**Self-driving mapping robot on a power-wheelchair type base**

**Who and why**
- Our crews map plants and public buildings. We build our own field equipment and need a research robot to develop exploring software on site.
- Volume: 20 a year.

**Size and mass**
- Passes doorways 850 mm clear; turns on the spot in a 1.3 m corridor
- Height up to 900 mm; mass up to 130 kg without instruments
- Body at least 60 mm above a level floor

**Work**
- 20 kg of instruments on a deck of at least 350 x 500 mm
- 2 m/s; ramps of 1:12; 25 mm thresholds forwards at 2 m/s; 3 g bumps
- Sensor support takes a 200 N push
- Four hours a charge, at walking pace with stops
- Dry floors and paved yards

**Safety and service**
- Emergency stop within reach of a person walking behind. It stops and holds the robot while the computer runs on; releasing it must not restart motion.
- No driving while charging
- One person can push it with flat batteries, and change them on site without lifting over 20 kg

**Must fit**
- Our 25.4 mm slotted profile, slot 6.5, M6 nuts
- Lidar: 103 mm diameter, 72 high, 1/4-20 centre thread, two 4 mm pin holes 88.9 apart; clear view to 15 degrees below its horizon
- Camera, 29 mm square; monitor, 310 x 215 mm, VESA 75, readable from behind; computer, 117 x 112 x 37 mm, VESA 75
- 24 V, 5 A charger, three-pole XLR plug with inhibit contact

**Cost and maker**
- 15,000 euros in parts and labour, without lidar, camera, monitor and computer
- Made by a sheet-metal and machine shop: no budget for hard moulds, one welder, one fitter

---

**What the floor asks of the wheels**

Full mass is about 125 kg: 105 kg of robot and 20 kg of instruments. On a 1:12 ramp the weight pulls back with 125 x 9.81 / 12 = 102 N. Rolling drag, taken as 3 %, adds 37 N. On 356 mm wheels that is 12 N m each. Climbing a 25 mm step from rest needs at most 613 N x 91 mm = 56 N m per wheel, if two wheels carry everything.

Three load cases size the structure:
- A drive wheel takes 1,400 N upward, which is 48 kg at 3 g.
- A 152 mm caster meets the threshold at 2 m/s with an estimated 1,000 N, of which 740 N points back and 670 N up.
- The sensor support takes 200 N.

**Turning in a 1.3 m corridor**

With driven wheels at the rear, a caster that swings outward reaches 45 mm of trail plus 76 mm of radius beyond its stem. The corridor then allows stems only about 460 mm ahead of the axle. With driven wheels in the middle, front and rear stems stand 796 mm apart, each 460 mm from the turning centre. The worst circle is 2 x (460 + 121) = 1,162 mm. We choose the middle drive and accept four casters.

**Keeping six wheels on the ground**

Rigid casters could lift the drive wheels off at a threshold, so each caster has a sprung arm. The front arms swing 10 degrees each way, which gives the caster about 31 mm of rise.

Each gearmotor hangs from a pivot ahead of the axle, and a link joins it to the front arm. Full torque gives 393 N of traction, acting 250 mm below that pivot. This puts 98 N m / 77 mm = 1.3 kN into the link. The link pulls on the arm at 29 mm and takes about 210 N off the front caster just when it must climb.

The rear arm is 40 x 20 x 2 tube. The step puts 257 N m into it at the spring, or about 125 MPa in S235. At the top of its travel the spring position takes about 3.2 kN: 0.8 kN in the coil and the rest in a polyurethane buffer inside it. The buffer meets its perch at 8 degrees and is squeezed up to 12.

**Motors beside the batteries**

A motor and brake across the robot would need 127 mm of half frame, 178 of motor, 78 of gear case and 76 of tyre. That makes 918 mm, too wide for the door. The motors therefore lie lengthwise, and a worm turns the drive through the corner.

A single-start worm would lock when someone pushes the robot. A four-start worm with a lead angle of 19.7 degrees lets the wheel turn the motor. With 29 worm-wheel teeth and an 18 to 62 spur pair the ratio is 25 to 1. A 3,600 rpm motor then gives 2.7 m/s. Its 1 N m steady and 3.6 N m peak become 21 and 70 N m at the wheel, at 85 and 78 % efficiency.

The wheel load acts 60 mm outside the outer bearing, which bends the 20 mm shaft with 84 N m, or 107 MPa. The shaft is quenched and tempered 42CrMo4.

**Energy within the price**

A lithium pack would save mass that the 130 kg limit doesn't need, at several times the cost. Two 12 V, 55 Ah lead blocks hold 1,320 Wh and weigh 17.2 kg each, so one person can lift them singly. They stand low between two 5 mm side plates, under a strap with a foam pad.

Electronics, open brakes, contactor and radio receiver take about 105 W at full load. Half the charge over four hours leaves some 60 W for driving and converter losses.

**Seeing over the robot**

A single mast would stand on the deck and carry the full 40 N m of a 200 N push at its foot. A portal of two posts halves that and leaves the deck between them free. Posts, crossbar and deck frame are the crews' slotted profile, so instruments can bolt to any free slot.

The crossbar top is at 648 mm and the lidar's middle at about 780. The corner of the sensor box lies about 25 degrees below the horizon. A dowel places the lidar, and a diamond pin stops it turning without fighting the hole spacing. The monitor faces the rear and leans forward by 30 to 45 degrees from upright.

On the deck, monitor and stop button would leave less than 350 x 500 mm free. Both stand behind it on a ledge, a 5 mm aluminium plate screwed to the deck's rear rail. At 45 degrees the monitor's top leans 35 mm over the deck and leaves 524 mm of its length free. At 30 degrees the top is 654 mm high, under the lidar's view, which is at 662 mm over its corners. The monitor's lower edge then stands 166 mm behind the rear panel, so a hand reaches the switches from below it.

**What 20 a year allows**

- Plates are laser-cut and tubes sawn, with holes and edges that place them for welding. Bearing and pin seats are finished after welding.
- Gear cases are milled from solid. The worm's two bearing seats are bored in one set-up, and dowels line up the lid's seats with the case's.
- Hubs, pins, stems and rims are turned.
- Covers would need a dozen moulds. They are printed in nylon powder instead, with walls mostly 3 to 4.5 mm thick. The top cover is vacuum-formed on a simple raised tool, so its sides slope.
- We buy motors with brakes, matched worm sets, dampers, tyres, bearings, driver, contactor and radio stop.

**Stopping, charging and leads**

The stop button sits at the rear right, on the ledge. The button, a hand-held radio stop, a brake lever or the charger's third pole drops a self-holding relay. That opens the contactor and closes the spring-applied brakes, except one whose lever is down; the computer has its own supply. Only a separate reset button pulls the relay in.

The radio stop's receiver hangs under the ledge. Its two contacts lie in series with the button's, and they also open when the signal fails.

Each drive unit has one plugged cable with a slack loop, because the motor moves with the suspension. The plug points 30 degrees up to widen that loop. The deck unplugs at the rear panel.

**Building and servicing it**

1. Weld and coat the frame, then fit electronics and batteries.
2. Build each gearmotor, front arm and damper as one unit and hang it on 16 mm pins. Rear arms follow.
3. Fit covers, then drive wheels.
4. Build the deck with its ledge and portal aside and fix it with four screws. Screen and sensors come last.

In the gearbox an anvil passes through the wheel face and backs the layshaft and the output shaft, so that no pressing force goes through their bearings' balls. For a battery change the deck, top cover and strap come off, and the blocks lift out by their handles.

**Check against the brief**

- Doorway 850 mm: met; 612 mm running straight, 752 with the front casters sideways.
- Corridor 1.3 m: met, 1.16 m. Height 900 mm: met, 813 mm.
- Mass 130 kg: met by estimate, 105 kg; to be weighed.
- Floor clearance 60 mm: met without instruments, 78 mm under the frame. How far it sinks with them must be worked out with the springs.
- Deck 350 x 500 mm: met, 406 x 559 mm, with 524 mm of its length free. Instruments, 20 kg: missed. The springs are set soft for the light robot, and more load would use up their travel. Before release their rates and preload must be worked out for 125 kg, so that every caster keeps 25 mm of rise; stiffer springs take weight off the drive wheels.
- Speed 2 m/s: met, 2.7 m/s. Ramp: met for torque, 12 of 21 N m; its foot and crest are to be tested.
- Threshold at 2 m/s, yard paving and 3 g bumps: sized above; the impact force is an estimate, to be tested.
- 200 N push: to be tested; the brackets reach about 115 MPa.
- Four hours: to be tested.
- Stop and charging lock: met in the circuit; timing to be tested. Holding: met, the brakes give 2 x 25 = 50 N m at each wheel, and a 1:12 ramp asks 9. The button's top is only about 550 mm above the floor, so a person walking behind must stoop; its reach is to be tested. Raising it can't cure that: where it stands, 468 mm from the lidar's axis, the view comes down to 780 - 468 x tan 15° = 655 mm, lower than most hands hang. That person therefore carries the radio stop; its range and delay are to be tested. Whether it may stand in for a button within reach must be asked of the buyer.
- Pushing by hand: possible with both brake levers down; the force is to be tested.
- Battery lift 20 kg: met for the blocks, 17.2 kg. Instruments must come off first, or the deck itself exceeds 20 kg; the bare deck with its portal and screen is still to be weighed.
- Profile (25.4 mm, slot 6.5, M6 nuts), monitor and computer (VESA 75), camera (29 mm square), lidar mount (1/4-20, pins 88.9 mm apart) and charger (three-pole XLR, 8 A for its 5 A): met as drawn. Lidar view: met for the structure; its lead must be dressed low behind the box.
- Price: not costed. Parts, and the hours of one welder and one fitter, must be added up against 15,000 euros before release. Lead batteries, printed covers and bought worm sets serve it.

The change needed before release isn't in the model yet: it still has the springs set for the light robot.

Three trade-offs remain. The fender clears the tyre by only 5 mm at the top of its travel. The wheels have no encoders, so motion is measured by lidar and inertial unit. The bay takes only blocks of about 229 x 138 x 208 mm.

design.py (build123d, millimetres) builds the pieces and their assembly, and ends with product, the parts list, where each made piece names the folder of its shop programs. Its other words: bodies: what moves as one, the first standing still; joins: how the copies of a body hold; joints: a tree, each at 0 in the pose drawn; stops: copies that meet at the end of a range; loops: pins that close a linkage; couples: gears, screws, belts and cables; rolls: how it runs on the floor; springs: their two ends; cables: drawn only; order: each copy with the way it comes from, and how far; show: about six seconds of the product at work; along: threaded on before the wire is fixed; carries: the load of its use; yearly: how many are made in a year; spec: the ratings, loads, sizes and flows of such a product; drives: what moves each axis; tools: tool points with their payload. Part 1 of 5:

FILE: design.py
"""Autonomous research robot on a mid-wheel-drive wheelchair base. x is the robot's left, the front is -y."""

import math
from functools import cache

from build123d import *


# Axes; pairs are (y, z), stems (x, y)
WHEEL_D, TYRE_W, WHEEL_X = 356, 76, 268  # tyre 3.00-8
AXLE_Z = WHEEL_D / 2
FRONT_PIVOT = (-162, 100)
MOUNT_PIVOT, REAR_PIVOT = (-70, 250), (150, 250)
LINK_FOOT, LINK_HEAD = (-190, 108), (-150, 250)
DAMPER_FOOT, DAMPER_HEAD = (-221, 95), (-214, 295)
FRONT_STEM, REAR_STEM = (255, -383), (203, 413)
SWING, REAR_SWING = 10, (-8, 12)  # of the front arms, up and down; droop and bump of the rear ones
SWIVELS = (-16, -4, 20, 20)  # front left, front right, rear left, rear right

# Frame
FRAME_X, FRAME_T, FRAME_LOW, FRAME_TOP = 122, 5, 78, 330
FRAME_OUT, SHELF_TOP = FRAME_X + FRAME_T, FRAME_TOP + FRAME_T
SIDE_OUTLINE = [(-186, FRAME_LOW, 12), (215, FRAME_LOW, 20), (295, 160, 20), (295, FRAME_TOP, 3), (-230, FRAME_TOP, 3), (-230, 280, 12), (-186, 258, 12)]
SIDE_WINDOWS, SIDE_WINDOW = [(-66, 162), (66, 162)], (108, 104, 18)
NOSE_SCREWS, DOOR_SCREWS = [(-221, 319), (-192, 319)], [(-177, 222), (-177, 250)]
REAR_SCREWS, PAN_SCREWS = [(282, 184), (282, 250)], [(186, 92), (255, 139)]
SHELF_X, SHELF_Y = (FRAME_X, 176), (-192, 282)
TOP_SCREW_X, TOP_SCREW_Y = 134, (-110, 212)
WING_SCREW_X, WING_SCREW_Y, FENDER_SCREW_Y = 162, (-108, 212), (-48, 48)
TRAY_T, TRAY_Y, TRAY_LOW, TRAY_LIP, TRAY_WALL = 3, 144, 80, 108, 266
CROSS_Y, CROSS_TOP, TUBE, TUBE_WALL = 162, 296, 25, 2
AXLE_TUBE_D = 28
POST_X, POST_Y, CAP_T = 158, (-148, 140), 8
LOOP_Z, LOOP_T, LOOP_L, LOOP_W, LOOP_BAR = 341, 8, 104, 56, 11
PIVOT_X, PIVOT_L, PIVOT_D, SLEEVE_D, SLEEVE_BORE = 158, 60, 16, 28, 18
SLEEVE_L, PIVOT_SUNK, PIVOT_THREAD, PIVOT_FLATS = PIVOT_L - 2.2, 20, 15.5, 22
PIVOT_BOSS = [(20, FRAME_T), (34, PIVOT_X - FRAME_X)]  # steps are (diameter, up to z)
PIVOT_PIN = [(26, 5), (PIVOT_D - 0.04, 5 + PIVOT_L + PIVOT_SUNK), (12, 5 + PIVOT_L + PIVOT_SUNK + PIVOT_THREAD)]
BEAM, BEAM_WALL, BEAM_Y, BEAM_CAP_T = 30, 3, (-176, 266), 3  # it carries the overhang of the pivots and of the rear spring to the cross tubes
BEAM_Z = MOUNT_PIVOT[1] + PIVOT_BOSS[-1][0] / 2 + BEAM / 2
DAMPER_X, EYE_W, EYE_ROOM, EYE_D, PIN_D, DAMPER_SCREW_L, LINK_SCREW_L, LINK_ROOM = 164, 15.6, 16, 16, 10, 30, 20, 10.2
DAMPER_BOSS = [(14, FRAME_T), (20, DAMPER_X - EYE_ROOM / 2 - FRAME_X)]
STOP_D, STOP_L, BUFFER_D, BUFFER_L = 20, 91, 30, 26
SPRING_WIRE, REAR_SPRING_Y, REAR_SPRING_D = 5, 247, 44
REAR_SPRING_L, REAR_SPRING_FREE, REAR_SPRING_COILS = 63, 77.5, 4.5  # 24 N/mm
OUTRIGGER_W, OUTRIGGER_T, RIB_T, RIB_X = 46, 8, 6, 178
SPRING_TOP = FRAME_TOP - OUTRIGGER_T
SPRING_SEAT, SPRING_PERCH = [(32, 6), (16, 6 + OUTRIGGER_T)], [(REAR_SPRING_D, 12), (32, 18.5)]
BUMP_STOP, BUMP_STUD = (28, 20, 36), 10  # it stands inside the spring and takes 2.4 kN at a 25 mm step, before the coils close
BUMP_TOUCH = 8  # the rear arm meets it here, and squeezes it over the rest of its swing
BATTERY, BATTERY_Y, TERMINAL_X, TERMINAL, HANDLE_X = (229, 138, 208), 70, 85, (18, 8), (104, 111)  # a 55 Ah block with M6 inserts
BATTERY_TOP, MAIN_FUSE_H = TRAY_LOW + TRAY_T + BATTERY[2], 11
STRAP_W, STRAP_T, RIVET_HOLE, RIVET_HEAD = 40, 6, 9, 1.5
PAD_L, PAD_T = 260, 10  # the strap squeezes the foam by a third, so that a block 2 mm lower is held too
SIDE_PAD_W, SIDE_PAD_T, SIDE_PAD_Z = 20, 6, 226  # they leave 1.5 mm a side

# Rear panel and connectors: the deck and both drive units unplug from outside
REAR_Y, REAR_T, REAR_LOW, REAR_ROW = 293, 3, 268, 301
ISOLATOR_X, CHARGE_X, SWITCH_X, RESET_X, STOP_X, TRUNK_X = 86, 36, 4, -24, -54, -92
ISOLATOR_D, ISOLATOR_L, ISOLATOR_FIX, ISOLATOR_STUDS = 40, 36, [(-26, 0), (26, 0)], [(-11, 0), (11, 0)]
LARGE, SMALL, SOCKET_L, PLUG_Z, PLUG_REACH = (24, 18), (16, 12), 10, 26, 28  # round connectors: thread in the panel, thread of the coupling nut
MOTOR_SOCKET, MOTOR_PLUG_RISE, SHORT_LEAD = (225, 218), 30, 80  # the plug points up and back, which widens the loop of its cable
CLIP_D, CLIP_T, CLIP_REACH, CLIP_LEGS = 13, 1.4, 14.5, 3

# Gearmotor: the case's sizes run (y, z above the axle, x from the lid)
MODULE, PINION_Z, GEAR_Z, BACKLASH = 1.25, 18, 62, 0.12
WORM_DROP, WORM_MODULE, STARTS, WHEEL_Z, WORM_PITCH_D = 40, 2, 4, 29, 22.4  # worm set to DIN 3976; its lead angle of 19.7 degrees lets a pushed wheel turn the motor
WORM_PITCH, WORM_TIP, WORM_ROOT, LAY_Y = math.pi * WORM_MODULE, WORM_PITCH_D / 2 + WORM_MODULE, WORM_PITCH_D / 2 - 1.2 * WORM_MODULE, -MODULE * (PINION_Z + GEAR_Z) / 2
WORM_LEAD, WORM_PLAY, END_PLAY = STARTS * WORM_PITCH, 0.2, 0.05
CASE_X, CASE_W, CASE_FRONT, CASE_BACK, CASE_HALF, MOTOR_X, LID_T = 143, 78, -96, 58, 48, 180, 12
CASE_OUTLINE = [(CASE_FRONT, -64, 2), (20, -64, 14), (36, -82, 6), (CASE_BACK, -82, 2), (CASE_BACK, CASE_HALF, 2), (CASE_FRONT, CASE_HALF, 8)]
LID_OUTLINE = [(CASE_FRONT, -CASE_HALF, 8), (CASE_BACK, -CASE_HALF, 8), (CASE_BACK, CASE_HALF, 8), (CASE_FRONT, CASE_HALF, 8)]
LID_SCREWS, LID_DOWELS, LID_JACKS = [(y, v) for y in (-86, -32, 48) for v in (-40, 40)], [(-91.5, 0), (50, 0)], [(-90, 22), (50, -22)]  # two lid screws in the jacking threads lift the lid
DOWEL_D, DOWEL_DEPTH, LID_SEAT, LID_SINK, LID_THREAD, MOTOR_THREAD, MOUNT_THREAD = 3.99, 7, 10, 5.5, 11, 10, 12
OUTPUT_BORE, LAY_BORE = [(82, 18), (42.5, 59), (41.99, 71), (35, CASE_W)], [(67, 49), (27.99, 57), (20, CASE_W)]  # bearing seats are N7
SEALING_CAP = (LAY_BORE[-1][0], 4, 1.5)  # it closes the bore through which an anvil backs the lay bearing and the pinion shaft
WORM_BORE, COUPLING_BORE = [(28.02, 70), (27.99, 78), (19, 94)], [(26, 53), (22, 60)]  # from the front, and from the motor; the jaw coupling takes up the offset between them
BREATHER_AT, BREATHER_THREAD, BREATHER_DEPTH = (22, 20), 10, 27  # the case is filled through it with 60 ml of synthetic oil, and drained at the worm's cap
LID_OUTPUT_BORE, LID_LAY_BORE = [(32.01, 9.1), (24, 10)], [(28.01, 8.1), (20, 9)]  # the seats slide over their bearings, and leave both shafts 0.1 of end play
LID_DOWEL_HOLE, LID_DOWEL_SLOT = 4, (5, 4.02)  # the front dowel places the lid; the rear one, in a slot, only keeps it from turning
LID_CORD, LID_GROOVE, LID_LAND, LID_WAIST = 1.8, (2.5, 1.4), 1.5, 13  # the O-ring is squeezed by 22 %
MOTOR_SCREW_PITCH, MOUNT_SCREWS = 64, [(x, y) for x in (175, 207) for y in (-18, 36)]
WORM_STEPS, SHAFT_FLAT, SHIM = [(12.01, 8), (17, 16), (2 * WORM_TIP, 48), (17, 56), (12, 101)], 5, (27.9, 20, 0.5)  # the tail slides out of its bearing
WORM_MIDDLE = (WORM_STEPS[1][1] + WORM_STEPS[2][1]) / 2
WORM_Y, WORM_WHEEL, WORM_WHEEL_HUB = LAY_Y - WORM_MIDDLE, (63.6, 18), (23, 24)
CAP_SPIGOT, CAP_GROOVE_AT, CAP_SCREW_R, CAP_THREAD = WORM_Y - CASE_FRONT - SHIM[2] - END_PLAY, 4, 18.5, 9  # the shim under the cap is picked for the end play
WORM_CAP = [(27.97, CAP_SPIGOT), (46, CAP_SPIGOT + 5)]
GEAR_X, GEAR_W = 144, 16
PINION_X, PINION_STEPS = 135, [(12.01, 8), (16, 9), (MODULE * (PINION_Z + 2), 25), (19, 33), (15.03, 57), (12.01, 65)]
OUTPUT_X, OUTPUT_STEPS = 134, [(15.01, 9), (18.03, 36), (25, 68), (20.01, 104), (16.6, 138), (12, 158)]
TAPER, TAPER_DRAW, HUB_KEY_D = 1 / 10, 2, 18.2  # the hub's seat, DIN 1448; its nut is set to 60 N m, and the taper then grips with 160 N m
GEAR_STEPS, GEAR_BORE, WHEEL_BORE = [(MODULE * (GEAR_Z + 2), GEAR_W), (34, 26)], 18, 15
WHEEL_KEY, GEAR_KEY, HUB_KEY = (5, 18, 45), (6, 20, 22.5), (5, 25, 122.5)  # DIN 6885 A: width, length, place on its shaft
KEY_SEAT = {5: (3, 2.3), 6: (3.5, 2.8)}  # depth in the shaft and in the hub
MOTOR_D, MOTOR_L, MOTOR_FLANGE, BRAKE_L, LEVER_SWING, LEAD_OUTLET = 80, 135, 8, 40, 30, 3
COUPLING_Y, COUPLING_D, COUPLING_HUB, COUPLING_JAW = 8, 25, 11, 12
BASE_T, WEB_T, CHEEK_X, LINK_T, LINK_W, LINK_EYE, LINK_BORE = 6, 10, 186, 8, 12, 22, 12
BASE_TOP = AXLE_Z + CASE_HALF + BASE_T
BASE_X, BASE_Y = (165, 217), (-46, 56)
WEB_OUTLINE = [(52, BASE_TOP, 0), (52, 246, 6), (-70, 276, 40), (-168, 268, 16), (-168, 232, 16), (-72, 227, 30), (-50, BASE_TOP, 0)]

# Drive wheel; z runs outward from the tyre's middle
BEAD_D, RIM_D, RIM_HALF, BEAD_HALF, RIM_BORE, FACE_Z, WEB_Z, PILOT_D = 203, 226, 30, 26, 193, 20, 14, 40
SPOKES, BOLT_R, BLOCKS = 5, 39, 60
RIM_RING, RIM_SPIGOT, RIM_SCREW_R, RIM_SCREW_TURN, RIM_THREAD = 172, 3, 91, 9, 12  # the halves have their own screws, from the inside
RIM_WINDOW, SPOKE_SLOT = [(42, 0, 4), (87, -34, 4), (96, 0, 60), (87, 34, 4)], (76, 34, 10)  # the cutter leaves round corners
RIM_INNER_OUT = [(RIM_D / 2 - 1, -RIM_HALF), (RIM_D / 2, 1 - RIM_HALF), (RIM_D / 2, -BEAD_HALF - 1), (RIM_D / 2 - 1, -BEAD_HALF), (BEAD_D / 2, -BEAD_HALF), (BEAD_D / 2, -0.5),
                 (BEAD_D / 2 - 0.5, 0), (RIM_BORE / 2 - 0.05, 0), (RIM_BORE / 2 - 0.05, RIM_SPIGOT - 0.5), (RIM_BORE / 2 - 0.55, RIM_SPIGOT), (RIM_RING / 2 - 1, RIM_SPIGOT), (52, FACE_Z)]
RIM_INNER_BORE = [(RIM_BORE / 2 + 1, -RIM_HALF), (RIM_BORE / 2, 1 - RIM_HALF), (RIM_BORE / 2, -RIM_SPIGOT), (RIM_RING / 2 - 2, -RIM_SPIGOT), (51, WEB_Z), (PILOT_D / 2 + 0.5, WEB_Z), (PILOT_D / 2, WEB_Z + 0.5), (PILOT_D / 2, FACE_Z)]
HUB_Z, HUB_STEPS, HUB_BORE = -28, [(34, 32), (96, 42), (PILOT_D - 0.06, 47)], [(OUTPUT_STEPS[4][0] - TAPER * TAPER_DRAW, 34), (30, 47)]

# Arms and casters
CHEEK_T, BOOM_W, BOOM_H, BOOM_Z, BOOM_BACK, BOOM_BEND, BOOM_R = 4, 20, 40, 205, -248, 35, 60
BOOM_X = CHEEK_X + CHEEK_T + BOOM_W / 2
CHEEK_OUTLINE = [(-286, 221, 3), (-250, 221, 10), (-208, 140, 30), (-139, 123, 22), (-139, FRAME_LOW, 22), (-235, FRAME_LOW, 12), (-286, 186, 10)]
BOOM_BOLT, PIN_BOSS_D = (-270, BOOM_Z), 16  # the bolt lines up boom and cheeks, and their welds carry the load
BARREL_D, BARREL_H, BARREL_Z, COPE = 40, 50, 179, 17  # the arms are sawn so far short of the stem, and coped to the barrel
BARREL_BORE = [(34.99, 11), (30, 39), (34.99, BARREL_H)]  # two 6202 bearings, 39 apart, share the 110 N m of a 25 mm step
BOOM_TIP = (FRONT_STEM[0] - BOOM_X - BOOM_R * (1 - math.cos(math.radians(BOOM_BEND)))) / math.sin(math.radians(BOOM_BEND))
BOOM_RUN = BOOM_BACK - FRONT_STEM[1] - BOOM_R * math.sin(math.radians(BOOM_BEND)) - BOOM_TIP * math.cos(math.radians(BOOM_BEND))
REAR_SLOPE, REAR_TAIL = 10.5, 82
REAR_REACH, REAR_L = [(REAR_STEM[1] - short - REAR_PIVOT[0]) / math.cos(math.radians(REAR_SLOPE)) for short in (0, COPE)]
CASTER_D, CASTER_W, TRAIL = 152, 46, 45
CASTER_HUB_STEPS = [(116, 17), (119, 27), (116, 44)]  # the ridge keeps the tyre on
FORK_T, FORK_IN, FORK_TOP, CROWN_HALF, FORK_EYE, FORK_HOLE = 4, 59, 176, 25, 13, 8.2
FORK_DROP, FORK_SHOULDER, FORK_KNEE = FORK_TOP - CASTER_D / 2, 11, -18
FORK_LEG = [(-CROWN_HALF, FORK_KNEE), (-CROWN_HALF, -25), (TRAIL - FORK_EYE - 3, -FORK_DROP - 5), (TRAIL + FORK_EYE - 3, -FORK_DROP - 17), (TRAIL + FORK_EYE + 3, -FORK_DROP + 5),
            (CROWN_HALF + 5, -33), (CROWN_HALF, -24), (CROWN_HALF, FORK_KNEE)]
FORK_LEG_R = [0, 12, 12, 12, 12, 10, 10, 0]
CROWN_PLATE, CROWN_HOLE, STEM_HOLE = (33, 44, 6), 15, 14.2
STEM_THREAD, STEM_FLATS, CIRCLIP_GROOVE = 30, 24, (14.3, 1.1)  # DIN 471, 15 x 1
STEM_SHOULDER = STEM_THREAD + BARREL_Z - FORK_TOP
STEM_STEPS, STEM_GROOVE_AT = [(14, STEM_THREAD), (28, STEM_SHOULDER - 0.5), (20, STEM_SHOULDER), (14.99, STEM_SHOULDER + BARREL_H + 3.2)], STEM_SHOULDER + BARREL_H
STEM_SPACER, WHEEL_SPACER = (20, 15.2, BARREL_BORE[1][1] - BARREL_BORE[0][1]), (12, FORK_HOLE)
SPACER_L, DISC_D, DISC_IN, DISC_TOP = 15, 134, 24, 35
DISC_SPACER = [(12, 2), (16, 4.3), (11.6, SPACER_L)]  # its collar keeps the disc on the fork
CASTER_HUB_BORE = [(98, 7.5), (21.92, 14.5), (18, 29.5), (21.92, 36.5), (98, 44)]  # two 608 bearings
DAMPER_L = math.dist(DAMPER_FOOT, DAMPER_HEAD)
DAMPER_D, DAMPER_LOW, SEAT_Z, PISTON_Z, PISTON_H = 26, 60, 18, 100, 10
FRONT_SPRING_D, FRONT_SPRING_L, FRONT_SPRING_FREE, FRONT_SPRING_COILS = 38, 122, 137, 8  # 22 N/mm
COLLAR_STEPS, COLLAR_PITCH = [(FRONT_SPRING_D, 4), (32, 30)], 1.5

# Covers: each level is a height and half the plan's outline, from the middle outward
WALL, WING_X, NOSE_BACK = 3, 141.5, -198
NOSE_LEVELS = [(250, [(44, -251), (118, -243), (141, -238)]), (286, [(54, -257), (122, -252), (141, -249)]), (340, [(60, -251), (128, -246), (141, -243)]), (351, [(57, -243), (124, -238), (141, -234)])]
NOSE_FRONT = [(14, 300), (14, 268), (30, 252), (60, 256), (121, 268), (142, 284), (142, 352)]
SHIELD, BADGE, SCOOP = [(22, 290), (54, 304), (54, 343)], (80, 40, 12, 321), ((79, 304), (82, 131), 20)
DOOR_LEVELS = [(128, [(22, -217), (94, -209), (104, -188)]), (150, [(26, -226), (102, -218), (111, -188)]), (262, [(30, -240), (114, -233), (121, -188)])]
DOOR_PANEL, DOOR_FIELD = [(40, 160), (92, 158), (104, 250), (46, 244)], [(50, 169), (80, 168), (88, 239), (55, 236)]
LOUVRES, LOUVRE_W = (152, 166, 180), 40
WING_LEVELS = [(286, [(WING_X, -249), (205, -231), (219, -150), (222, 150), (232, 215), (232, 268), (208, 290), (WING_X, 301)]),
               (322, [(WING_X, -245), (211, -231), (224, -150), (224, 150), (233, 215), (233, 270), (209, 293), (WING_X, 305)]),
               (SHELF_TOP + WALL, [(WING_X, -240), (196, -219), (208, -150), (210, 150), (231, 215), (231, 268), (206, 290), (WING_X, 301)])]
FENDER_ARC, FENDER_X, FENDER_T = [(-108, 372), (-20, 381), (100, 355)], (198, 254, 270), 4  # the tail clears the tyre at the top of its travel
FENDER_STEP, FENDER_RIBS, FENDER_RIB_PITCH = (204, 248, -52), 5, 10
TOP_X, TOP_Y, TOP_DOME_X, TOP_RIM, TOP_R, TOP_SHEET = 141, (-197, 298), 125, 9, 84, 3
TOP_WALL, TOP_FLANGE = 2.7, 2.9  # the sheet thins as it is formed
TOP_PROFILE = [(0, 0), (8, 14), (20, 25), (38, 33.5), (60, 38), (78, 39)]  # inset and height of the dome's inside
REAR_PROFILE, REAR_SEAM = [(TRAY_Y + 8, 86), (216, 86), (REAR_Y, 163), (REAR_Y, REAR_LOW - 0.5)], 173
BAR_Y, BAR_LOW, BAR_RUN, BAR_R, BAR_BEND, BAR_END = -256, 90, 138, 75, 32, 22
BAR_HOLES, BAR_PITCH, BAR_FIRST, TAB_T = 7, 16, 11, 4

# Deck and portal: one-inch slotted profile, slot 6.5
INCH, DECK_W, DECK_L, DECK_FRONT, DECK_TOP, DECK_T = 25.4, 406.4, 558.8, -226, 452, 5
RAIL_TOP = DECK_TOP - DECK_T
RAIL_Z, RAIL_LOW, RAIL_X, DECK_Y = RAIL_TOP - INCH / 2, RAIL_TOP - INCH, DECK_W / 2 - INCH / 2, DECK_FRONT + DECK_L / 2
SLOT, LIP, SLOT_IN, SLOT_DEEP, CORE_D, RAIL_SEAT = 6.5, 2.2, 14.3, 8.2, 5, 11
PORTAL_FRONT, PORTAL_TOP, PORTAL_H, GUSSET_T, BRACKET_T, BRACKET_LEG = -84, 648, 254, 4, 4, 25
PORTAL_Y, PORTAL_X, BAR_Z = PORTAL_FRONT + INCH, DECK_W / 2 + INCH / 2, PORTAL_TOP - INCH / 2
GUSSET_HOLES = [(0, 0), (INCH, 0), (2 * INCH, 0), (0, -INCH), (0, -2 * INCH)]
DECK_SCREW_Y = (-190, 60, 280)
LEDGE, LEDGE_T, LEDGE_SCREW_X = ((-242, 20), (308, 434)), 5, (-155, -75, 5)  # it carries the monitor and the stop button behind the deck
LEDGE_TOP = DECK_TOP + LEDGE_T
RECEIVER_AT, RECEIVER, RECEIVER_FIX = (-90, 369), (90, 54, 32), [(-50, 0), (50, 0)]  # under the ledge
DECK_GROMMET, GROMMET_HOLE, GROMMET_BORE = (-10, 375), 30, 24  # the screen's HDMI plug passes through
STATION_AT, STATION, STATION_FIX, STATION_SEAM = (-204, 363), 68, (54, 40), (13, 30)
COMPUTER_AT, COMPUTER, COMPUTER_PLATE_W, COMPUTER_PLATE_T, VESA = (70, -14), (117, 112, 37), 96, 3, 75
JUNCTION_X, JUNCTION, JUNCTION_FIX = -122, (72, 68, 34), [(-41, 0), (41, 0)]  # beside the computer
INTERFACE_X, INTERFACE, INTERFACE_FIX = -30, (48, 76, 26), [(-28, 0), (28, 0)]
COMPUTER_PORTS, SCREEN_PORTS, SCREEN_PORT_UP = (-36, -12, 12, 36), (-28, -6), 168
SCREEN, SCREEN_PIVOT, SCREEN_X, SCREEN_TILT, SCREEN_RANGE = (310, 215, 14), (415, LEDGE_TOP + 20), -55, 37, (30, 45)
SCREEN_BACK, SCREEN_LOW, SCREEN_PLATE_T, ARM_T, FOOT, FOOT_BOLTS = 20, -30, 3, 12, (50, 30, 5, 30), (26, 42)
ARM_SCREWS, ARM_THREAD, TILT_HOLE, WASHER_T, SINKS = (112, 142), 10, 6.2, 1.6, {3: 6.9, 4: 9.2}  # the screen's arm is one cranked plate
MOUNT, MOUNT_BOLTS, BOX_BOLTS = (96, 84, 23), (56, INCH), (24, 70)
BOX, BOX_BASE_T, BOX_WALL, BOX_ROOF, BOX_CORNER, BOX_SCREWS = (116, 128, 70), 4, 3, 5, 10, (106, 118)
BOX_Z, FAN_Z, FAN_PITCH, LENS_X, BUTTON_AT, SIDE_VENT = PORTAL_TOP + MOUNT[2], 39, 24, 36, (-32, 21), (-8, 43)
BOX_CHAMFER, BOX_THREAD, BOX_HOLE_DEPTH = 1.5, 8, 16
SENSOR_SOCKETS, LIDAR_LEAD_X, POST_CLIP_Z = [(26, 47), (26, 19)], -20, 530
CAMERA, CAMERA_Y, IMU_X = 29, -28, -30
LIDAR_D, LIDAR_BASE, LIDAR_WINDOW, LIDAR_H, LIDAR_DOWELS = 103, 20, 38, 72, 88.9
DIAMOND_STEPS, DIAMOND_LAND, DIAMOND_ANGLE = [(4, 4.5), (3.9, 10)], 1, 60  # a dowel places the lidar, and a diamond pin only keeps it from turning

# Electronics plate: places run (to the robot's right, up) from its middle
PANEL, PANEL_Z, PANEL_SCREWS = (230, 166, 6), 177, (212, 148)
DRIVER_AT, BOARD_AT, CONTACTOR_AT, CONVERTER_AT = (62, 30), (-42, 39), (70, -32), [(-52, -20), (-52, -60)]
FUSE_AT, RESISTOR_AT, DIODE_AT = (14, -35), (22, -70), (72, -70)
DRIVER_FIX, CONTACTOR_FIX, CONVERTER_FIX = [(u, v) for u in (-41, 41) for v in (-30, 30)], [(-28, 0), (28, 0)], [(-43, 0), (43, 0)]
FUSE_FIX, SMALL_FIX = [(0, -19), (0, 19)], [(-18, 0), (18, 0)]
BOARD, BOARD_FIX, STANDOFF_H = (108, 76, 2), [(u, v) for u in (-50, 50) for v in (-34, 34)], 10
PLUGS = {"supply": (38, -26), "charger": (16, -29), "switch": (-6, -29), "converters": (-30, -28),
         "contactor": (36, 31), "stop": (16, 31), "driver": (-1, 31), "left brake": (-36, 31), "right brake": (-18, 31)}

UP, DOWN = (Align.CENTER, Align.CENTER, Align.MIN), (Align.CENTER, Align.CENTER, Align.MAX)
SIDES = (1, -1)  # left, right


# ---------------------------------------------------------------- sketches and features

def outline(points, plane=Plane.XY, radius=0):
    """A face through corners (x, y) or (x, y, radius)."""
    corners, arcs = [Vector(p[0], p[1]) for p in points], []
    for k, corner in enumerate(corners):
        r = points[k][2] if len(points[k]) > 2 else radius
        a, b = (corners[k - 1] - corner).normalized(), (corners[(k + 1) % len(corners)] - corner).normalized()
        half = math.radians(a.get_angle(b)) / 2
        arcs.append((corner + a * (r / math.tan(half)), corner + (a + b).normalized() * (r / math.sin(half) - r), corner + b * (r / math.tan(half))) if r else (corner,))
    edges = []
    for arc, following in zip(arcs, arcs[1:] + arcs[:1]):
        if len(arc) > 1:
            edges.append(Edge.make_three_point_arc(*arc))
        if (arc[-1] - following[0]).length > 1e-6:
            edges.append(Edge.make_line(arc[-1], following[0]))
    face = Face(Wire(edges))
    return plane * (face if face.normal_at().Z > 0 else -face)


def oblong(x, y, r=0):
    return [(x[0], y[0], r), (x[1], y[0], r), (x[1], y[1], r), (x[0], y[1], r)]


def grid(across, along, at=(0, 0)):
    return [(at[0] + u * across / 2, at[1] + v * along / 2) for u in (-1, 1) for v in (-1, 1)]


def shifted(points, by):
    return [(p[0] + by[0], p[1] + by[1]) for p in points]


def spun(point, angle):
    c, s = math.cos(math.radians(angle)), math.sin(math.radians(angle))
    return (point[0] * c - point[1] * s, point[0] * s + point[1] * c, *point[2:])


def both_sides(half):
    return [*half, *[(-p[0], *p[1:]) for p in reversed(half)]]


def contour(steps, edge=0.5, bore=False):
    """(r, z) along a stepped shaft or bore, with every outside corner chamfered."""
    way, points, low = (-1 if bore else 1), [], 0
    for k, (d, high) in enumerate(steps):
        rises = [edge if not 0 <= j < len(steps) else max(0, min(edge, way * (d - steps[j][0]) / 4, (high - low) / 3)) for j in (k - 1, k + 1)]
        first, last = [c * (d > 0 and c >= 0.2) for c in rises]
        points += [(d / 2 - way * first, low), (d / 2, low + first)][not first:] + [(d / 2, high - last), (d / 2 - way * last, high)][not last:]
        low = high
    return points


def turned(outside, bore=None):
    """A piece revolved about z between two (r, z) contours."""
    with BuildPart() as piece:
        revolve(outline([*outside, *reversed(bore or [(0, outside[0][1]), (0, outside[-1][1])])], Plane.XZ), Axis.Z)
    return piece.part


def ring(outer, inner, height, edge=0.3):
    return turned(contour([(outer, height)], edge), contour([(inner, height)], edge, True))


def plate(corners, thickness, holes=(), windows=()):
    """A flat piece from z = 0 up; holes are (diameter, places)."""
    with BuildPart() as piece:
        with BuildSketch():
            add(outline(corners))
            for d, places in holes:
                with Locations(*places):
                    Circle(d / 2, mode=Mode.SUBTRACT)
            for window in windows:
                add(outline(window), mode=Mode.SUBTRACT)
        extrude(amount=thickness)
    return piece.part


def bores(steps):
    """Stepped hole along +z from the current places; call it inside a builder."""
    for d, depth in steps:
        Cylinder(d / 2, depth, align=UP, mode=Mode.SUBTRACT)


def tapped(d, depth):
    """Blind tapped hole along +z from the current places, with the drill's run-out and point."""
    core = d - PITCH[d]
    full = depth + 3 * PITCH[d]
    add(turned([(d / 2, 0), (d / 2, depth), (core / 2, depth), (core / 2, full), (0.01, full + 0.3 * core)]), mode=Mode.SUBTRACT)


def lead_in(d):
    """Chamfer at the mouth of a bore that runs along +z from the current places."""
    Cone(d / 2 + 0.5, d / 2, 0.5, align=UP, mode=Mode.SUBTRACT)


def box_section(w, h, plane=Plane.XY, wall=TUBE_WALL):
    with BuildSketch(plane) as section:
        RectangleRounded(w, h, 1.5 * wall)
        RectangleRounded(w - 2 * wall, h - 2 * wall, 0.5 * wall, mode=Mode.SUBTRACT)
    return section.sketch


def frame(origin, z, x=None):
    return Location(Plane(origin=origin, z_dir=z, x_dir=x or ((1, 0, 0) if abs(z[0]) < 0.5 else (0, 1, 0))))


def across(side, x, at=(0, 0), inward=False):
    """A place on that side whose z points outward and whose x points to the rear."""
    return frame((side * x, *at), (-side if inward else side, 0, 0))


def upright(side, x, thickness, at=(0, 0)):
    """The place of a plate drawn in (y, z), with its inner face at x."""
    return frame((x if side > 0 else -x - thickness, *at), (1, 0, 0))


def on_rear_arm(along, above):
    return tuple(p + q for p, q in zip(REAR_PIVOT, spun((along, above), -REAR_SLOPE)))


PITCH = {3: 0.5, 4: 0.7, 5: 0.8, 6: 1, 8: 1.25, 12: 1.75, 14: 2}
DROOP_SLOPE, DROOP_RISE = math.radians(REAR_SLOPE - REAR_SWING[0]), BEAM_Z + BEAM / 2 + STOP_D / 2 - REAR_PIVOT[1]
STOP_PIN = (REAR_PIVOT[0] + (BOOM_H / 2 + BUFFER_D / 2 - DROOP_RISE * math.cos(DROOP_SLOPE)) / math.sin(DROOP_SLOPE), REAR_PIVOT[1] + DROOP_RISE)  # on the beam, over the arm's tail
PERCH_Z = SPRING_TOP - REAR_SPRING_L - SPRING_PERCH[0][1]
PERCH_FOOT = REAR_PIVOT[1] + BOOM_H / 2 / math.cos(math.radians(REAR_SLOPE)) - (REAR_SPRING_Y - REAR_PIVOT[0]) * math.tan(math.radians(REAR_SLOPE)) - PERCH_Z
FLIP = Rot(180, 0, 0)


# ---------------------------------------------------------------- frame

def make_side_plate():
    w, h, r = SIDE_WINDOW
    return plate(SIDE_OUTLINE, FRAME_T,
                 [(PIVOT_BOSS[0][0] + 0.2, [FRONT_PIVOT, MOUNT_PIVOT, REAR_PIVOT]), (DAMPER_BOSS[0][0] + 0.2, [DAMPER_HEAD]), (STOP_D + 0.2, [STOP_PIN]),
                  (LARGE[0] + 0.3, [MOTOR_SOCKET]), (5, NOSE_SCREWS + DOOR_SCREWS + REAR_SCREWS + PAN_SCREWS)],
                 [oblong((y - w / 2, y + w / 2), (z - h / 2, z + h / 2), r) for y, z in SIDE_WINDOWS])


SHELF_TAPS = [(TOP_SCREW_X, y) for y in TOP_SCREW_Y] + [(WING_SCREW_X, y) for y in WING_SCREW_Y + FENDER_SCREW_Y]
SHELF_VENTS = [(POST_X, y) for y in POST_Y]


def make_shelf():
    return plate(oblong(SHELF_X, SHELF_Y, 5), FRAME_T, [(5, SHELF_TAPS), (8, SHELF_VENTS)])


def make_battery_tray():
    y, t = TRAY_Y, TRAY_T
    with BuildPart() as tray:
        extrude(outline([(-y, TRAY_LIP - TRAY_LOW), (-y, 0, 2 * t), (y, 0, 2 * t), (y, TRAY_WALL - TRAY_LOW), (y - t, TRAY_WALL - TRAY_LOW), (y - t, t, t), (t - y, t, t), (t - y, TRAY_LIP - TRAY_LOW)], Plane.YZ), FRAME_X, both=True)
        with Locations(*TRAY_DRAINS):
            Cylinder(TRAY_DRAIN_D / 2, 4 * t, mode=Mode.SUBTRACT)
        with Locations(*[frame((x, y, z), (0, -1, 0)) for x, z in TRAY_STUDS]):
            bores([(5, t)])
    return tray.part


TRAY_DRAINS, TRAY_DRAIN_D, TRAY_STUDS = grid(110, 2 * BATTERY_Y), 60, grid(*PANEL_SCREWS, (0, PANEL_Z - TRAY_LOW))


def make_axle_tube():
    with BuildPart() as tube:
        Cylinder(AXLE_TUBE_D / 2, 2 * FRAME_X)
        Hole(AXLE_TUBE_D / 2 - TUBE_WALL)
    return tube.part


def make_cross_tube():
    with BuildPart() as tube:
        extrude(box_section(TUBE, TUBE, Plane.YZ), FRAME_X, both=True)
        bores([(RIVET_HOLE, TUBE)])  # takes the rivet nut
    return tube.part


def make_side_beam():
    with BuildPart() as beam:
        extrude(box_section(BEAM, BEAM, Plane.XZ.offset(-BEAM_Y[1]), BEAM_WALL), BEAM_Y[1] - BEAM_Y[0])
    return beam.part


def make_beam_cap():
    return plate(oblong(*2 * [(-BEAM / 2, BEAM / 2)], 1.5 * BEAM_WALL), BEAM_CAP_T, [(4, [(0, 0)])])  # the hole vents the beam in the oven


POST_L = RAIL_LOW - CAP_T - SHELF_TOP


def make_deck_post():
    with BuildPart() as post:
        extrude(box_section(TUBE, TUBE), POST_L)
    return post.part


def make_post_cap():
    return plate(oblong((-TUBE / 2, TUBE / 2), (-TUBE / 2, TUBE / 2), 3), CAP_T, [(6, [(0, 0)])])


def make_tie_down_loop():
    """Its root takes a corner of the deck post."""
    corner, half, bar = TUBE / math.sqrt(2), LOOP_W / 2, LOOP_BAR
    root = [(corner - 12, 12), (corner, 0), (corner - 12, -12)]
    eye = [(42, bar - half, 10), (LOOP_L - bar, bar - half, half - bar - 1), (LOOP_L - bar, half - bar, half - bar - 1), (42, half - bar, 10)]
    return plate([*root, (corner - 4, -20, 2), (36, -half, 20), (LOOP_L, -half, half - 1), (LOOP_L, half, half - 1), (36, half, 20), (corner - 4, 20, 2)], LOOP_T, windows=[eye])


def seated_boss(steps, bore):
    """The pin's shoulder sits in the top of the bore, so that its thread takes no bending."""
    seat, length = bore[-1]
    corners = [(d / 2, z) for (d, high), low in zip(bore, [0, *[high for _, high in bore]]) for z in (low, high)]
    return turned(contour(steps), [*corners[:-1], (seat / 2, length - 0.5), (seat / 2 + 0.5, length)])


def pin_seat(steps, sunk):
    return steps, [(8, steps[-1][1] - sunk), (PIN_D, steps[-1][1])]


PIN_BOSS_L, PIVOT_FLOOR = BOOM_W + 2 * CHEEK_T, PIVOT_BOSS[-1][1] - PIVOT_SUNK
BOSSES = {"pivot": (PIVOT_BOSS, [(12, PIVOT_FLOOR - 3), (12.5, PIVOT_FLOOR), (PIVOT_D, PIVOT_BOSS[-1][1])]), "damper": pin_seat(DAMPER_BOSS, DAMPER_SCREW_L - EYE_ROOM),
          "link": pin_seat([(PIN_BOSS_D, PIN_BOSS_L)], LINK_SCREW_L - LINK_ROOM),
          "foot": pin_seat([(PIN_BOSS_D, CHEEK_X + PIN_BOSS_L - DAMPER_X - EYE_ROOM / 2)], DAMPER_SCREW_L - EYE_ROOM)}


def make_pivot_boss():
    return seated_boss(*BOSSES["pivot"])


def make_damper_boss():
    return seated_boss(*BOSSES["damper"])


def make_pivot_pin():
    head, height = PIVOT_PIN[0]
    with BuildPart() as pin:
        add(turned(contour(PIVOT_PIN)))
        with GridLocations(PIVOT_FLATS + 4, 0, 2, 1):  # spanner flats
            Box(4, head, height, align=UP, mode=Mode.SUBTRACT)
    return pin.part


def make_stop_pin():
    return turned(contour([(STOP_D, STOP_L)], 1))


def make_outrigger():
    """Drawn about the spring's axis; its root is welded under the shelf."""
    root, half = FRAME_OUT - REAR_STEM[0], OUTRIGGER_W / 2
    return plate([(root, -half), (half - 1, -half, half - 1), (half - 1, half, half - 1), (root, half)], OUTRIGGER_T, [(SPRING_SEAT[1][0] + 0.2, [(0, 0)])])


def make_outrigger_rib():
    low = BEAM_Z + BEAM / 2
    return plate([(FRAME_OUT, low), (FRAME_OUT + BEAM, low), (RIB_X, SPRING_TOP - 5), (RIB_X, SPRING_TOP), (FRAME_OUT, SPRING_TOP)], RIB_T)


def make_spring_seat():
    """It pilots the spring's top, and is tapped for the bump stop."""
    return turned(contour(SPRING_SEAT, 0.8), [(3, 0), (3, SPRING_SEAT[-1][1])])


def make_spring_perch():
    """Its underside slants with the rear arm, so that the spring stands upright."""
    with BuildPart() as perch:
        add(turned(contour(SPRING_PERCH, 0.8)))
        split(bisect_by=Plane((0, 0, PERCH_FOOT), z_dir=(0, *spun((0, 1), -REAR_SLOPE))), keep=Keep.TOP)
    return perch.part


REAR_TAPS = shifted(ISOLATOR_FIX, (ISOLATOR_X, 0))


def make_rear_panel():
    """Drawn about its row of switches and sockets."""
    holes = [(ISOLATOR_D + 1, [ISOLATOR_X]), (LARGE[0] + 0.3, [CHARGE_X, TRUNK_X]), (SMALL[0] + 0.3, [RESET_X, STOP_X]), (12.3, [SWITCH_X])]
    return plate(oblong((-FRAME_X, FRAME_X), (REAR_LOW - REAR_ROW, SHELF_TOP - 0.5 - REAR_ROW)), REAR_T, [*[(d, [(x, 0) for x in row]) for d, row in holes], (4, REAR_TAPS)])


BAR_BOLTS = [(BAR_Y, BAR_LOW + BAR_FIRST + k * BAR_PITCH) for k in range(2)]


def make_bar_tab():
    y, z = FRONT_PIVOT
    with BuildPart() as tab:
        add(plate([(BAR_Y - 10, z - 9, 4), (y - 4, z - 12), (y - 4, z + 12), (-222, z + 14, 20), (-236, z + 26, 8), (BAR_Y - 10, z + 26, 4)], TAB_T, [(6.6, BAR_BOLTS)]))
        with Locations(FRONT_PIVOT):
            Cylinder(AXLE_TUBE_D / 2, TAB_T, align=UP, mode=Mode.SUBTRACT)
    return tab.part


def make_centre_bar():
    with BuildPart() as bar:
        with BuildLine(Plane.YZ) as path:
            Line((0, 0), (0, BAR_RUN))
            CenterArc((BAR_R, BAR_RUN), BAR_R, 180, -BAR_BEND)
            Line(*shifted([spun((-BAR_R, 0), -BAR_BEND), spun((-BAR_R, BAR_END), -BAR_BEND)], (BAR_R, BAR_RUN)))
        sweep(box_section(TUBE, TUBE), path.wire())
        with Locations(*[frame((0, 0, BAR_FIRST + k * BAR_PITCH), (1, 0, 0)) for k in range(BAR_HOLES)]):
            Cylinder(3.3, 2 * TUBE, mode=Mode.SUBTRACT)
    return bar.part


def make_battery_strap():
    return plate(oblong((-STRAP_W / 2, STRAP_W / 2), (-CROSS_Y - 12, CROSS_Y + 12), 6), STRAP_T, [(6.6, [(0, -CROSS_Y), (0, CROSS_Y)])])


def make_battery_pad():
    return plate(oblong((-STRAP_W / 2, STRAP_W / 2), (-PAD_L / 2, PAD_L / 2), 4), PAD_T)


def make_side_pad():
    return plate(oblong((-PAD_L / 2, PAD_L / 2), (-SIDE_PAD_W / 2, SIDE_PAD_W / 2), 4), SIDE_PAD_T)


# ---------------------------------------------------------------- gearmotor

def gear_outline(teeth, plane=Plane.XY):
    """Involute teeth of 20 degrees, one of them on +x."""
    pitch, pressure = MODULE * teeth / 2, math.radians(20)
    base, tip, root = pitch * math.cos(pressure), pitch + MODULE, pitch - 1.25 * MODULE
    involute = lambda a: math.tan(a) - a
    half = lambda r: math.pi / teeth / 2 - BACKLASH / pitch / 2 + involute(pressure) - involute(math.acos(min(base / r, 1)))
    start = max(base, root + 0.35 * MODULE)
    flank = [(r, half(r)) for r in (start + (tip - start) * f for f in (0, 0.12, 0.35, 0.65, 1))]
    foot, edges = (root, half(start) + 0.18 * MODULE / root), []
    for k in range(teeth):
        at = lambda r, a: Vector(r * math.cos(a + 2 * math.pi * k / teeth), r * math.sin(a + 2 * math.pi * k / teeth))
        edges += [Edge.make_line(at(foot[0], -foot[1]), at(start, -flank[0][1])), Edge.make_spline([at(r, -a) for r, a in flank]),
                  Edge.make_three_point_arc(at(tip, -flank[-1][1]), at(tip, 0), at(*flank[-1])), Edge.make_spline([at(*p) for p in reversed(flank)]),
                  Edge.make_line(at(*flank[0]), at(*foot)), Edge.make_three_point_arc(at(*foot), at(root, math.pi / teeth), at(root, 2 * math.pi / teeth - foot[1]))]
    return plane * Face(Wire(edges))


def key_seat(key, d):
    """Floor of a round-ended P9 seat on the +x side of a shaft."""
    width, length, z = key
    with BuildSketch(Plane((d / 2 - KEY_SEAT[width][0], 0, z), (0, 0, 1), (1, 0, 0))) as seat:
        SlotOverall(length, width - 0.02)
    return seat.sketch


def keyed_bore(d, width):
    with BuildSketch() as hole:
        Circle(d / 2)
        Rectangle(d / 2 + KEY_SEAT[width][1], width, align=(Align.MIN, Align.CENTER))
    return hole.sketch


CAP_SCREWS = [spun((CAP_SCREW_R, 0), 45 + 90 * k) for k in range(4)]


@cache
def make_gear_case_left():
    with BuildPart() as case:
        extrude(outline(CASE_OUTLINE), CASE_W)
        bores(OUTPUT_BORE)
        with Locations(Pos(0, 0, CASE_W) * FLIP):
            lead_in(OUTPUT_BORE[-1][0])
        with Locations((LAY_Y, 0)):
            bores(LAY_BORE)
        with Locations((LAY_Y, 0, LAY_BORE[0][1])):
            lead_in(LAY_BORE[1][0])
        with Locations(Pos(LAY_Y, 0, CASE_W) * FLIP):
            lead_in(LAY_BORE[-1][0])
        with Locations(*LID_SCREWS):
            tapped(5, LID_THREAD)
        with Locations(*LID_DOWELS):
            bores([(DOWEL_D, DOWEL_DEPTH)])
        with Locations(frame((CASE_FRONT, -WORM_DROP, MOTOR_X - CASE_X), (1, 0, 0))):
            bores(WORM_BORE)
            lead_in(WORM_BORE[0][0])
            with Locations(*CAP_SCREWS):
                tapped(4, CAP_THREAD)
        with Locations(frame((CASE_FRONT, *BREATHER_AT), (1, 0, 0))):
            bores([(8, BREATHER_THREAD), (6.8, BREATHER_DEPTH)])
        with Locations(frame((CASE_BACK, -WORM_DROP, MOTOR_X - CASE_X), (-1, 0, 0))):
            bores(COUPLING_BORE)
            lead_in(COUPLING_BORE[0][0])
            with GridLocations(MOTOR_SCREW_PITCH, MOTOR_SCREW_PITCH, 2, 2):
                tapped(5, MOTOR_THREAD)
        with Locations(*[frame((y, CASE_HALF, x - CASE_X), (0, -1, 0)) for x, y in MOUNT_SCREWS]):
            tapped(6, MOUNT_THREAD)
    return case.part


def make_gear_case_right():
    with BuildPart() as case:
        mirror(make_gear_case_left(), Plane.XZ)
    return case.part


def round_the_gears(by):
    """The outline that runs so far outside the case's two rooms."""
    axle, lay, big, small = Vector(), Vector(LAY_Y, 0), OUTPUT_BORE[0][0] / 2, LAY_BORE[0][0] / 2
    along = (LAY_Y ** 2 + (big + LID_WAIST) ** 2 - (small + LID_WAIST) ** 2) / (2 * LAY_Y)
    waists = [Vector(along, way * math.sqrt((big + LID_WAIST) ** 2 - along ** 2)) for way in (1, -1)]
    touch = lambda waist, towards: waist + (towards - waist).normalized() * (LID_WAIST - by)
    edges = [Edge.make_three_point_arc(touch(w, axle), touch(w, Vector(along, 0)), touch(w, lay)) for w in waists]
    edges += [Edge.make_three_point_arc(touch(waists[0], middle), middle + Vector(reach, 0), touch(waists[1], middle)) for middle, reach in ((axle, big + by), (lay, -small - by))]
    return Face(Wire(edges))


def make_gear_lid():
    with BuildPart() as lid:
        extrude(outline(LID_OUTLINE), -LID_T)
        extrude(round_the_gears(LID_LAND + LID_GROOVE[0]) - round_the_gears(LID_LAND), LID_GROOVE[1], dir=(0, 0, -1), mode=Mode.SUBTRACT)
        for y, steps in ((0, LID_OUTPUT_BORE), (LAY_Y, LID_LAY_BORE)):
            with Locations(Pos(y, 0) * FLIP):
                bores(steps)
                lead_in(steps[0][0])
        with Locations(*[(*p, -LID_T) for p in LID_SCREWS]):
            bores([(LID_SEAT, LID_SINK), (5.5, LID_T)])
        with Locations(Pos(*LID_DOWELS[0]) * FLIP):
            bores([(LID_DOWEL_HOLE, DOWEL_DEPTH)])
        with BuildSketch(), Locations(LID_DOWELS[1]):
            SlotOverall(*LID_DOWEL_SLOT)
        extrude(amount=-DOWEL_DEPTH, mode=Mode.SUBTRACT)
        with Locations(*LID_JACKS):
            Hole(2.5)
    return lid.part


def thread_half(r):
    """Half the thickness of the worm's thread at that radius."""
    return WORM_PITCH / 4 - (r - WORM_PITCH_D / 2) * math.tan(math.radians(20))

def make_worm():
    """Right-handed, with a crest on +x at its middle."""
    section = [(r, way * (WORM_PITCH / 2 - thread_half(r))) for r, way in ((WORM_ROOT, -1), (WORM_TIP + 0.3, -1), (WORM_TIP + 0.3, 1), (WORM_ROOT, 1))]
    groove = Solid.sweep(outline(section, Plane.XZ), Wire([Edge.make_helix(WORM_LEAD, WORM_LEAD, WORM_ROOT)]), is_frenet=True)
    with BuildPart() as worm:
        add(turned(contour(WORM_STEPS)))
        for k in range(-7, 3):
            with Locations((0, 0, WORM_MIDDLE + (k + 0.5) * WORM_PITCH)):
                add(groove, mode=Mode.SUBTRACT)
        with Locations((SHAFT_FLAT, 0, WORM_STEPS[-1][1])):
            Box(5, 20, COUPLING_HUB + 1, align=(Align.MIN, Align.CENTER, Align.MAX), mode=Mode.SUBTRACT)
    return worm.part


def wheel_gap(z):
    """The room that one thread of the worm sweeps through its wheel at that level, about -y."""
    rolling, reach = WORM_MODULE * WHEEL_Z / 2, WORM_TIP + 0.2 * WORM_MODULE
    thread = [(r, WORM_DROP - math.sqrt(r ** 2 - z ** 2)) for r in (reach - 0.1 * k for k in range(50)) if r > abs(z)]
    root, rim = thread[0][1], WORM_WHEEL[0] / 2 + 0.3

    def flank(radius, way):
        swept = [(way * WORM_LEAD * math.asin(z / r) / math.tau + thread_half(r) + WORM_PLAY / 2) / rolling + abs(math.acos(near / radius) - math.sqrt(radius ** 2 - near ** 2) / rolling)
                 for r, near in thread if near <= radius]
        return Vector(*spun((0, -radius), way * math.degrees(max(swept))), z)
    ahead, behind = [[flank(root + (rim - root) * f, way) for f in (0.03, 0.2, 0.45, 0.7, 1)] for way in (1, -1)]
    return Wire([Edge.make_line(behind[0], ahead[0]), Edge.make_spline(ahead), Edge.make_line(ahead[-1], behind[-1]), Edge.make_spline(behind[::-1])])


def make_worm_wheel():
    """Its throated teeth wrap round the worm; its middle lies on z = 0."""
    (d, width), (hub, length) = WORM_WHEEL, WORM_WHEEL_HUB
    gap = Solid.make_loft([wheel_gap(k * (width + 0.5) / 6) for k in range(-3, 4)])
    with BuildPart() as wheel:
        Cylinder(d / 2, width)
        Torus(WORM_DROP, WORM_ROOT + 0.2 * WORM_MODULE, mode=Mode.SUBTRACT)
        with PolarLocations(0, WHEEL_Z):
            add(gap, mode=Mode.SUBTRACT)
        Cylinder(hub / 2, length)
        extrude(keyed_bore(WHEEL_BORE, WHEEL_KEY[0]), length, both=True, mode=Mode.SUBTRACT)
        with Locations(Pos(0, 0, -length / 2), Pos(0, 0, length / 2) * FLIP):
            lead_in(WHEEL_BORE)
    return wheel.part


def make_worm_cap():
    with BuildPart() as cap:
        add(turned(contour(WORM_CAP)))
        with Locations((0, 0, CAP_GROOVE_AT)):
            add(ring(WORM_CAP[1][0], WORM_BORE[0][0] - 2 * LID_GROOVE[1], LID_GROOVE[0], 0), mode=Mode.SUBTRACT)
        with Locations(*CAP_SCREWS):
            Hole(2.25)
    return cap.part


def make_pinion_shaft():
    low = GEAR_X - PINION_X
    with BuildPart() as shaft:
        add(turned(contour([*PINION_STEPS[:2], *PINION_STEPS[3:]])))
        extrude(gear_outline(PINION_Z, Plane.XY.offset(low)), GEAR_W)
        extrude(key_seat(WHEEL_KEY, WHEEL_BORE), 5, mode=Mode.SUBTRACT)
    return shaft.part


def make_output_gear():
    with BuildPart() as gear:
        add(turned(contour(GEAR_STEPS[1:])))
        extrude(gear_outline(GEAR_Z), GEAR_W)
        extrude(keyed_bore(GEAR_BORE, GEAR_KEY[0]), GEAR_STEPS[-1][1], mode=Mode.SUBTRACT)
        with Locations(Pos(), Pos(0, 0, GEAR_STEPS[-1][1]) * FLIP):
            lead_in(GEAR_BORE)
    return gear.part


def output_contour():
    """The hub's taper runs on from the wheel bearing's seat."""
    (seat, start), (small, end), (thread, length) = OUTPUT_STEPS[3:]
    return [*contour(OUTPUT_STEPS[:4])[:-2], (seat / 2, start), (small / 2, end), (thread / 2, end), (thread / 2, length - 0.5), (thread / 2 - 0.5, length)]


def make_output_shaft():
    with BuildPart() as shaft:
        add(turned(output_contour()))
        extrude(key_seat(GEAR_KEY, GEAR_BORE), 5, mode=Mode.SUBTRACT)
        extrude(key_seat(HUB_KEY, HUB_KEY_D), 5, mode=Mode.SUBTRACT)
    return shaft.part


def make_mount_base():
    return plate(oblong(BASE_X, BASE_Y, 5), BASE_T, [(6.6, MOUNT_SCREWS)])


def make_mount_web():
    return plate(WEB_OUTLINE, WEB_T, [(SLEEVE_D + 0.2, [MOUNT_PIVOT]), (PIN_BOSS_D + 0.2, [LINK_HEAD])])


def make_pivot_sleeve():
    return turned(contour([(SLEEVE_D, SLEEVE_L)]), contour([(SLEEVE_BORE, SLEEVE_L)], 0.5, True))


LINK_L = math.dist(LINK_FOOT, LINK_HEAD)


def make_link():
    with BuildPart() as link:
        with BuildSketch() as shape:
            Rectangle(LINK_L, LINK_W, align=(Align.MIN, Align.CENTER))
            with Locations((0, 0), (LINK_L, 0)):
                Circle(LINK_EYE / 2)
            fillet([v for v in shape.vertices() if abs(abs(v.Y) - LINK_W / 2) < 0.01], 8)
            with Locations((0, 0), (LINK_L, 0)):
                Circle(LINK_BORE / 2, mode=Mode.SUBTRACT)
        extrude(amount=LINK_T)
    return link.part


# ---------------------------------------------------------------- wheels, arms and casters

RIM_OUTER_STEPS, RIM_OUTER_BORE = [(BEAD_D, BEAD_HALF), (RIM_D, RIM_HALF)], [(RIM_BORE, RIM_SPIGOT), (RIM_RING, FACE_Z), (32, 26), (0, RIM_HALF)]
BOLT_CIRCLE = [spun((BOLT_R, 0), 360 * k / SPOKES) for k in range(SPOKES)]
RIM_WINDOWS = [[spun(p, 360 * (k + 0.5) / SPOKES) for p in RIM_WINDOW] for k in range(SPOKES)]
RIM_SCREWS = [spun((RIM_SCREW_R, 0), RIM_SCREW_TURN + 360 * k / SPOKES) for k in range(SPOKES)]
RIM_LEDGE, BOLT_SEAT, RIM_HOLE, WINDOW_DEPTH = 2, 16, 8.5, RIM_HALF - FACE_Z + 0.5


def make_outer_rim():
    with BuildPart() as rim:
        add(turned(contour(RIM_OUTER_STEPS, 1), contour(RIM_OUTER_BORE, 0.5, True)))
        for window in RIM_WINDOWS:
            extrude(outline(window, Plane.XY.offset(RIM_HALF - WINDOW_DEPTH)), WINDOW_DEPTH, mode=Mode.SUBTRACT)
        with BuildSketch(Plane.XY.offset(RIM_HALF - WINDOW_DEPTH)):
            with PolarLocations(SPOKE_SLOT[0], SPOKES):
                SlotOverall(*SPOKE_SLOT[1:])
        extrude(amount=WINDOW_DEPTH, mode=Mode.SUBTRACT)
        with Locations(*[Pos(*p, RIM_HALF) * FLIP for p in BOLT_CIRCLE]):
            bores([(BOLT_SEAT, RIM_LEDGE), (RIM_HOLE, RIM_HALF - FACE_Z)])
        with Locations(*[(*p, RIM_SPIGOT) for p in RIM_SCREWS]):
            tapped(5, RIM_THREAD)
    return rim.part


def make_inner_rim():
    with BuildPart() as rim:
        add(turned(RIM_INNER_OUT, RIM_INNER_BORE))
        with Locations(*BOLT_CIRCLE):
            Hole(RIM_HOLE / 2)
        with Locations(*RIM_SCREWS):
            Hole(2.75)
    return rim.part


def hub_bore():
    """The taper, with a lead-in at its wide end, and the room for the nut."""
    (small, length), (room, top) = HUB_BORE
    wide = (small + TAPER * (length - 0.5)) / 2
    return [(wide + 0.5, 0), (wide, 0.5), ((small + TAPER * 0.5) / 2, length - 0.5), (small / 2 + 0.5, length), (room / 2, length), (room / 2, top - 0.5), (room / 2 + 0.5, top)]


def make_hub():
    with BuildPart() as hub:
        add(turned(contour(HUB_STEPS), hub_bore()))
        with BuildSketch():
            Rectangle(HUB_KEY_D / 2 + KEY_SEAT[HUB_KEY[0]][1], HUB_KEY[0], align=(Align.MIN, Align.CENTER))
        extrude(amount=HUB_BORE[0][1], mode=Mode.SUBTRACT)
        with Locations(*BOLT_CIRCLE):
            Hole(4)
    return hub.part
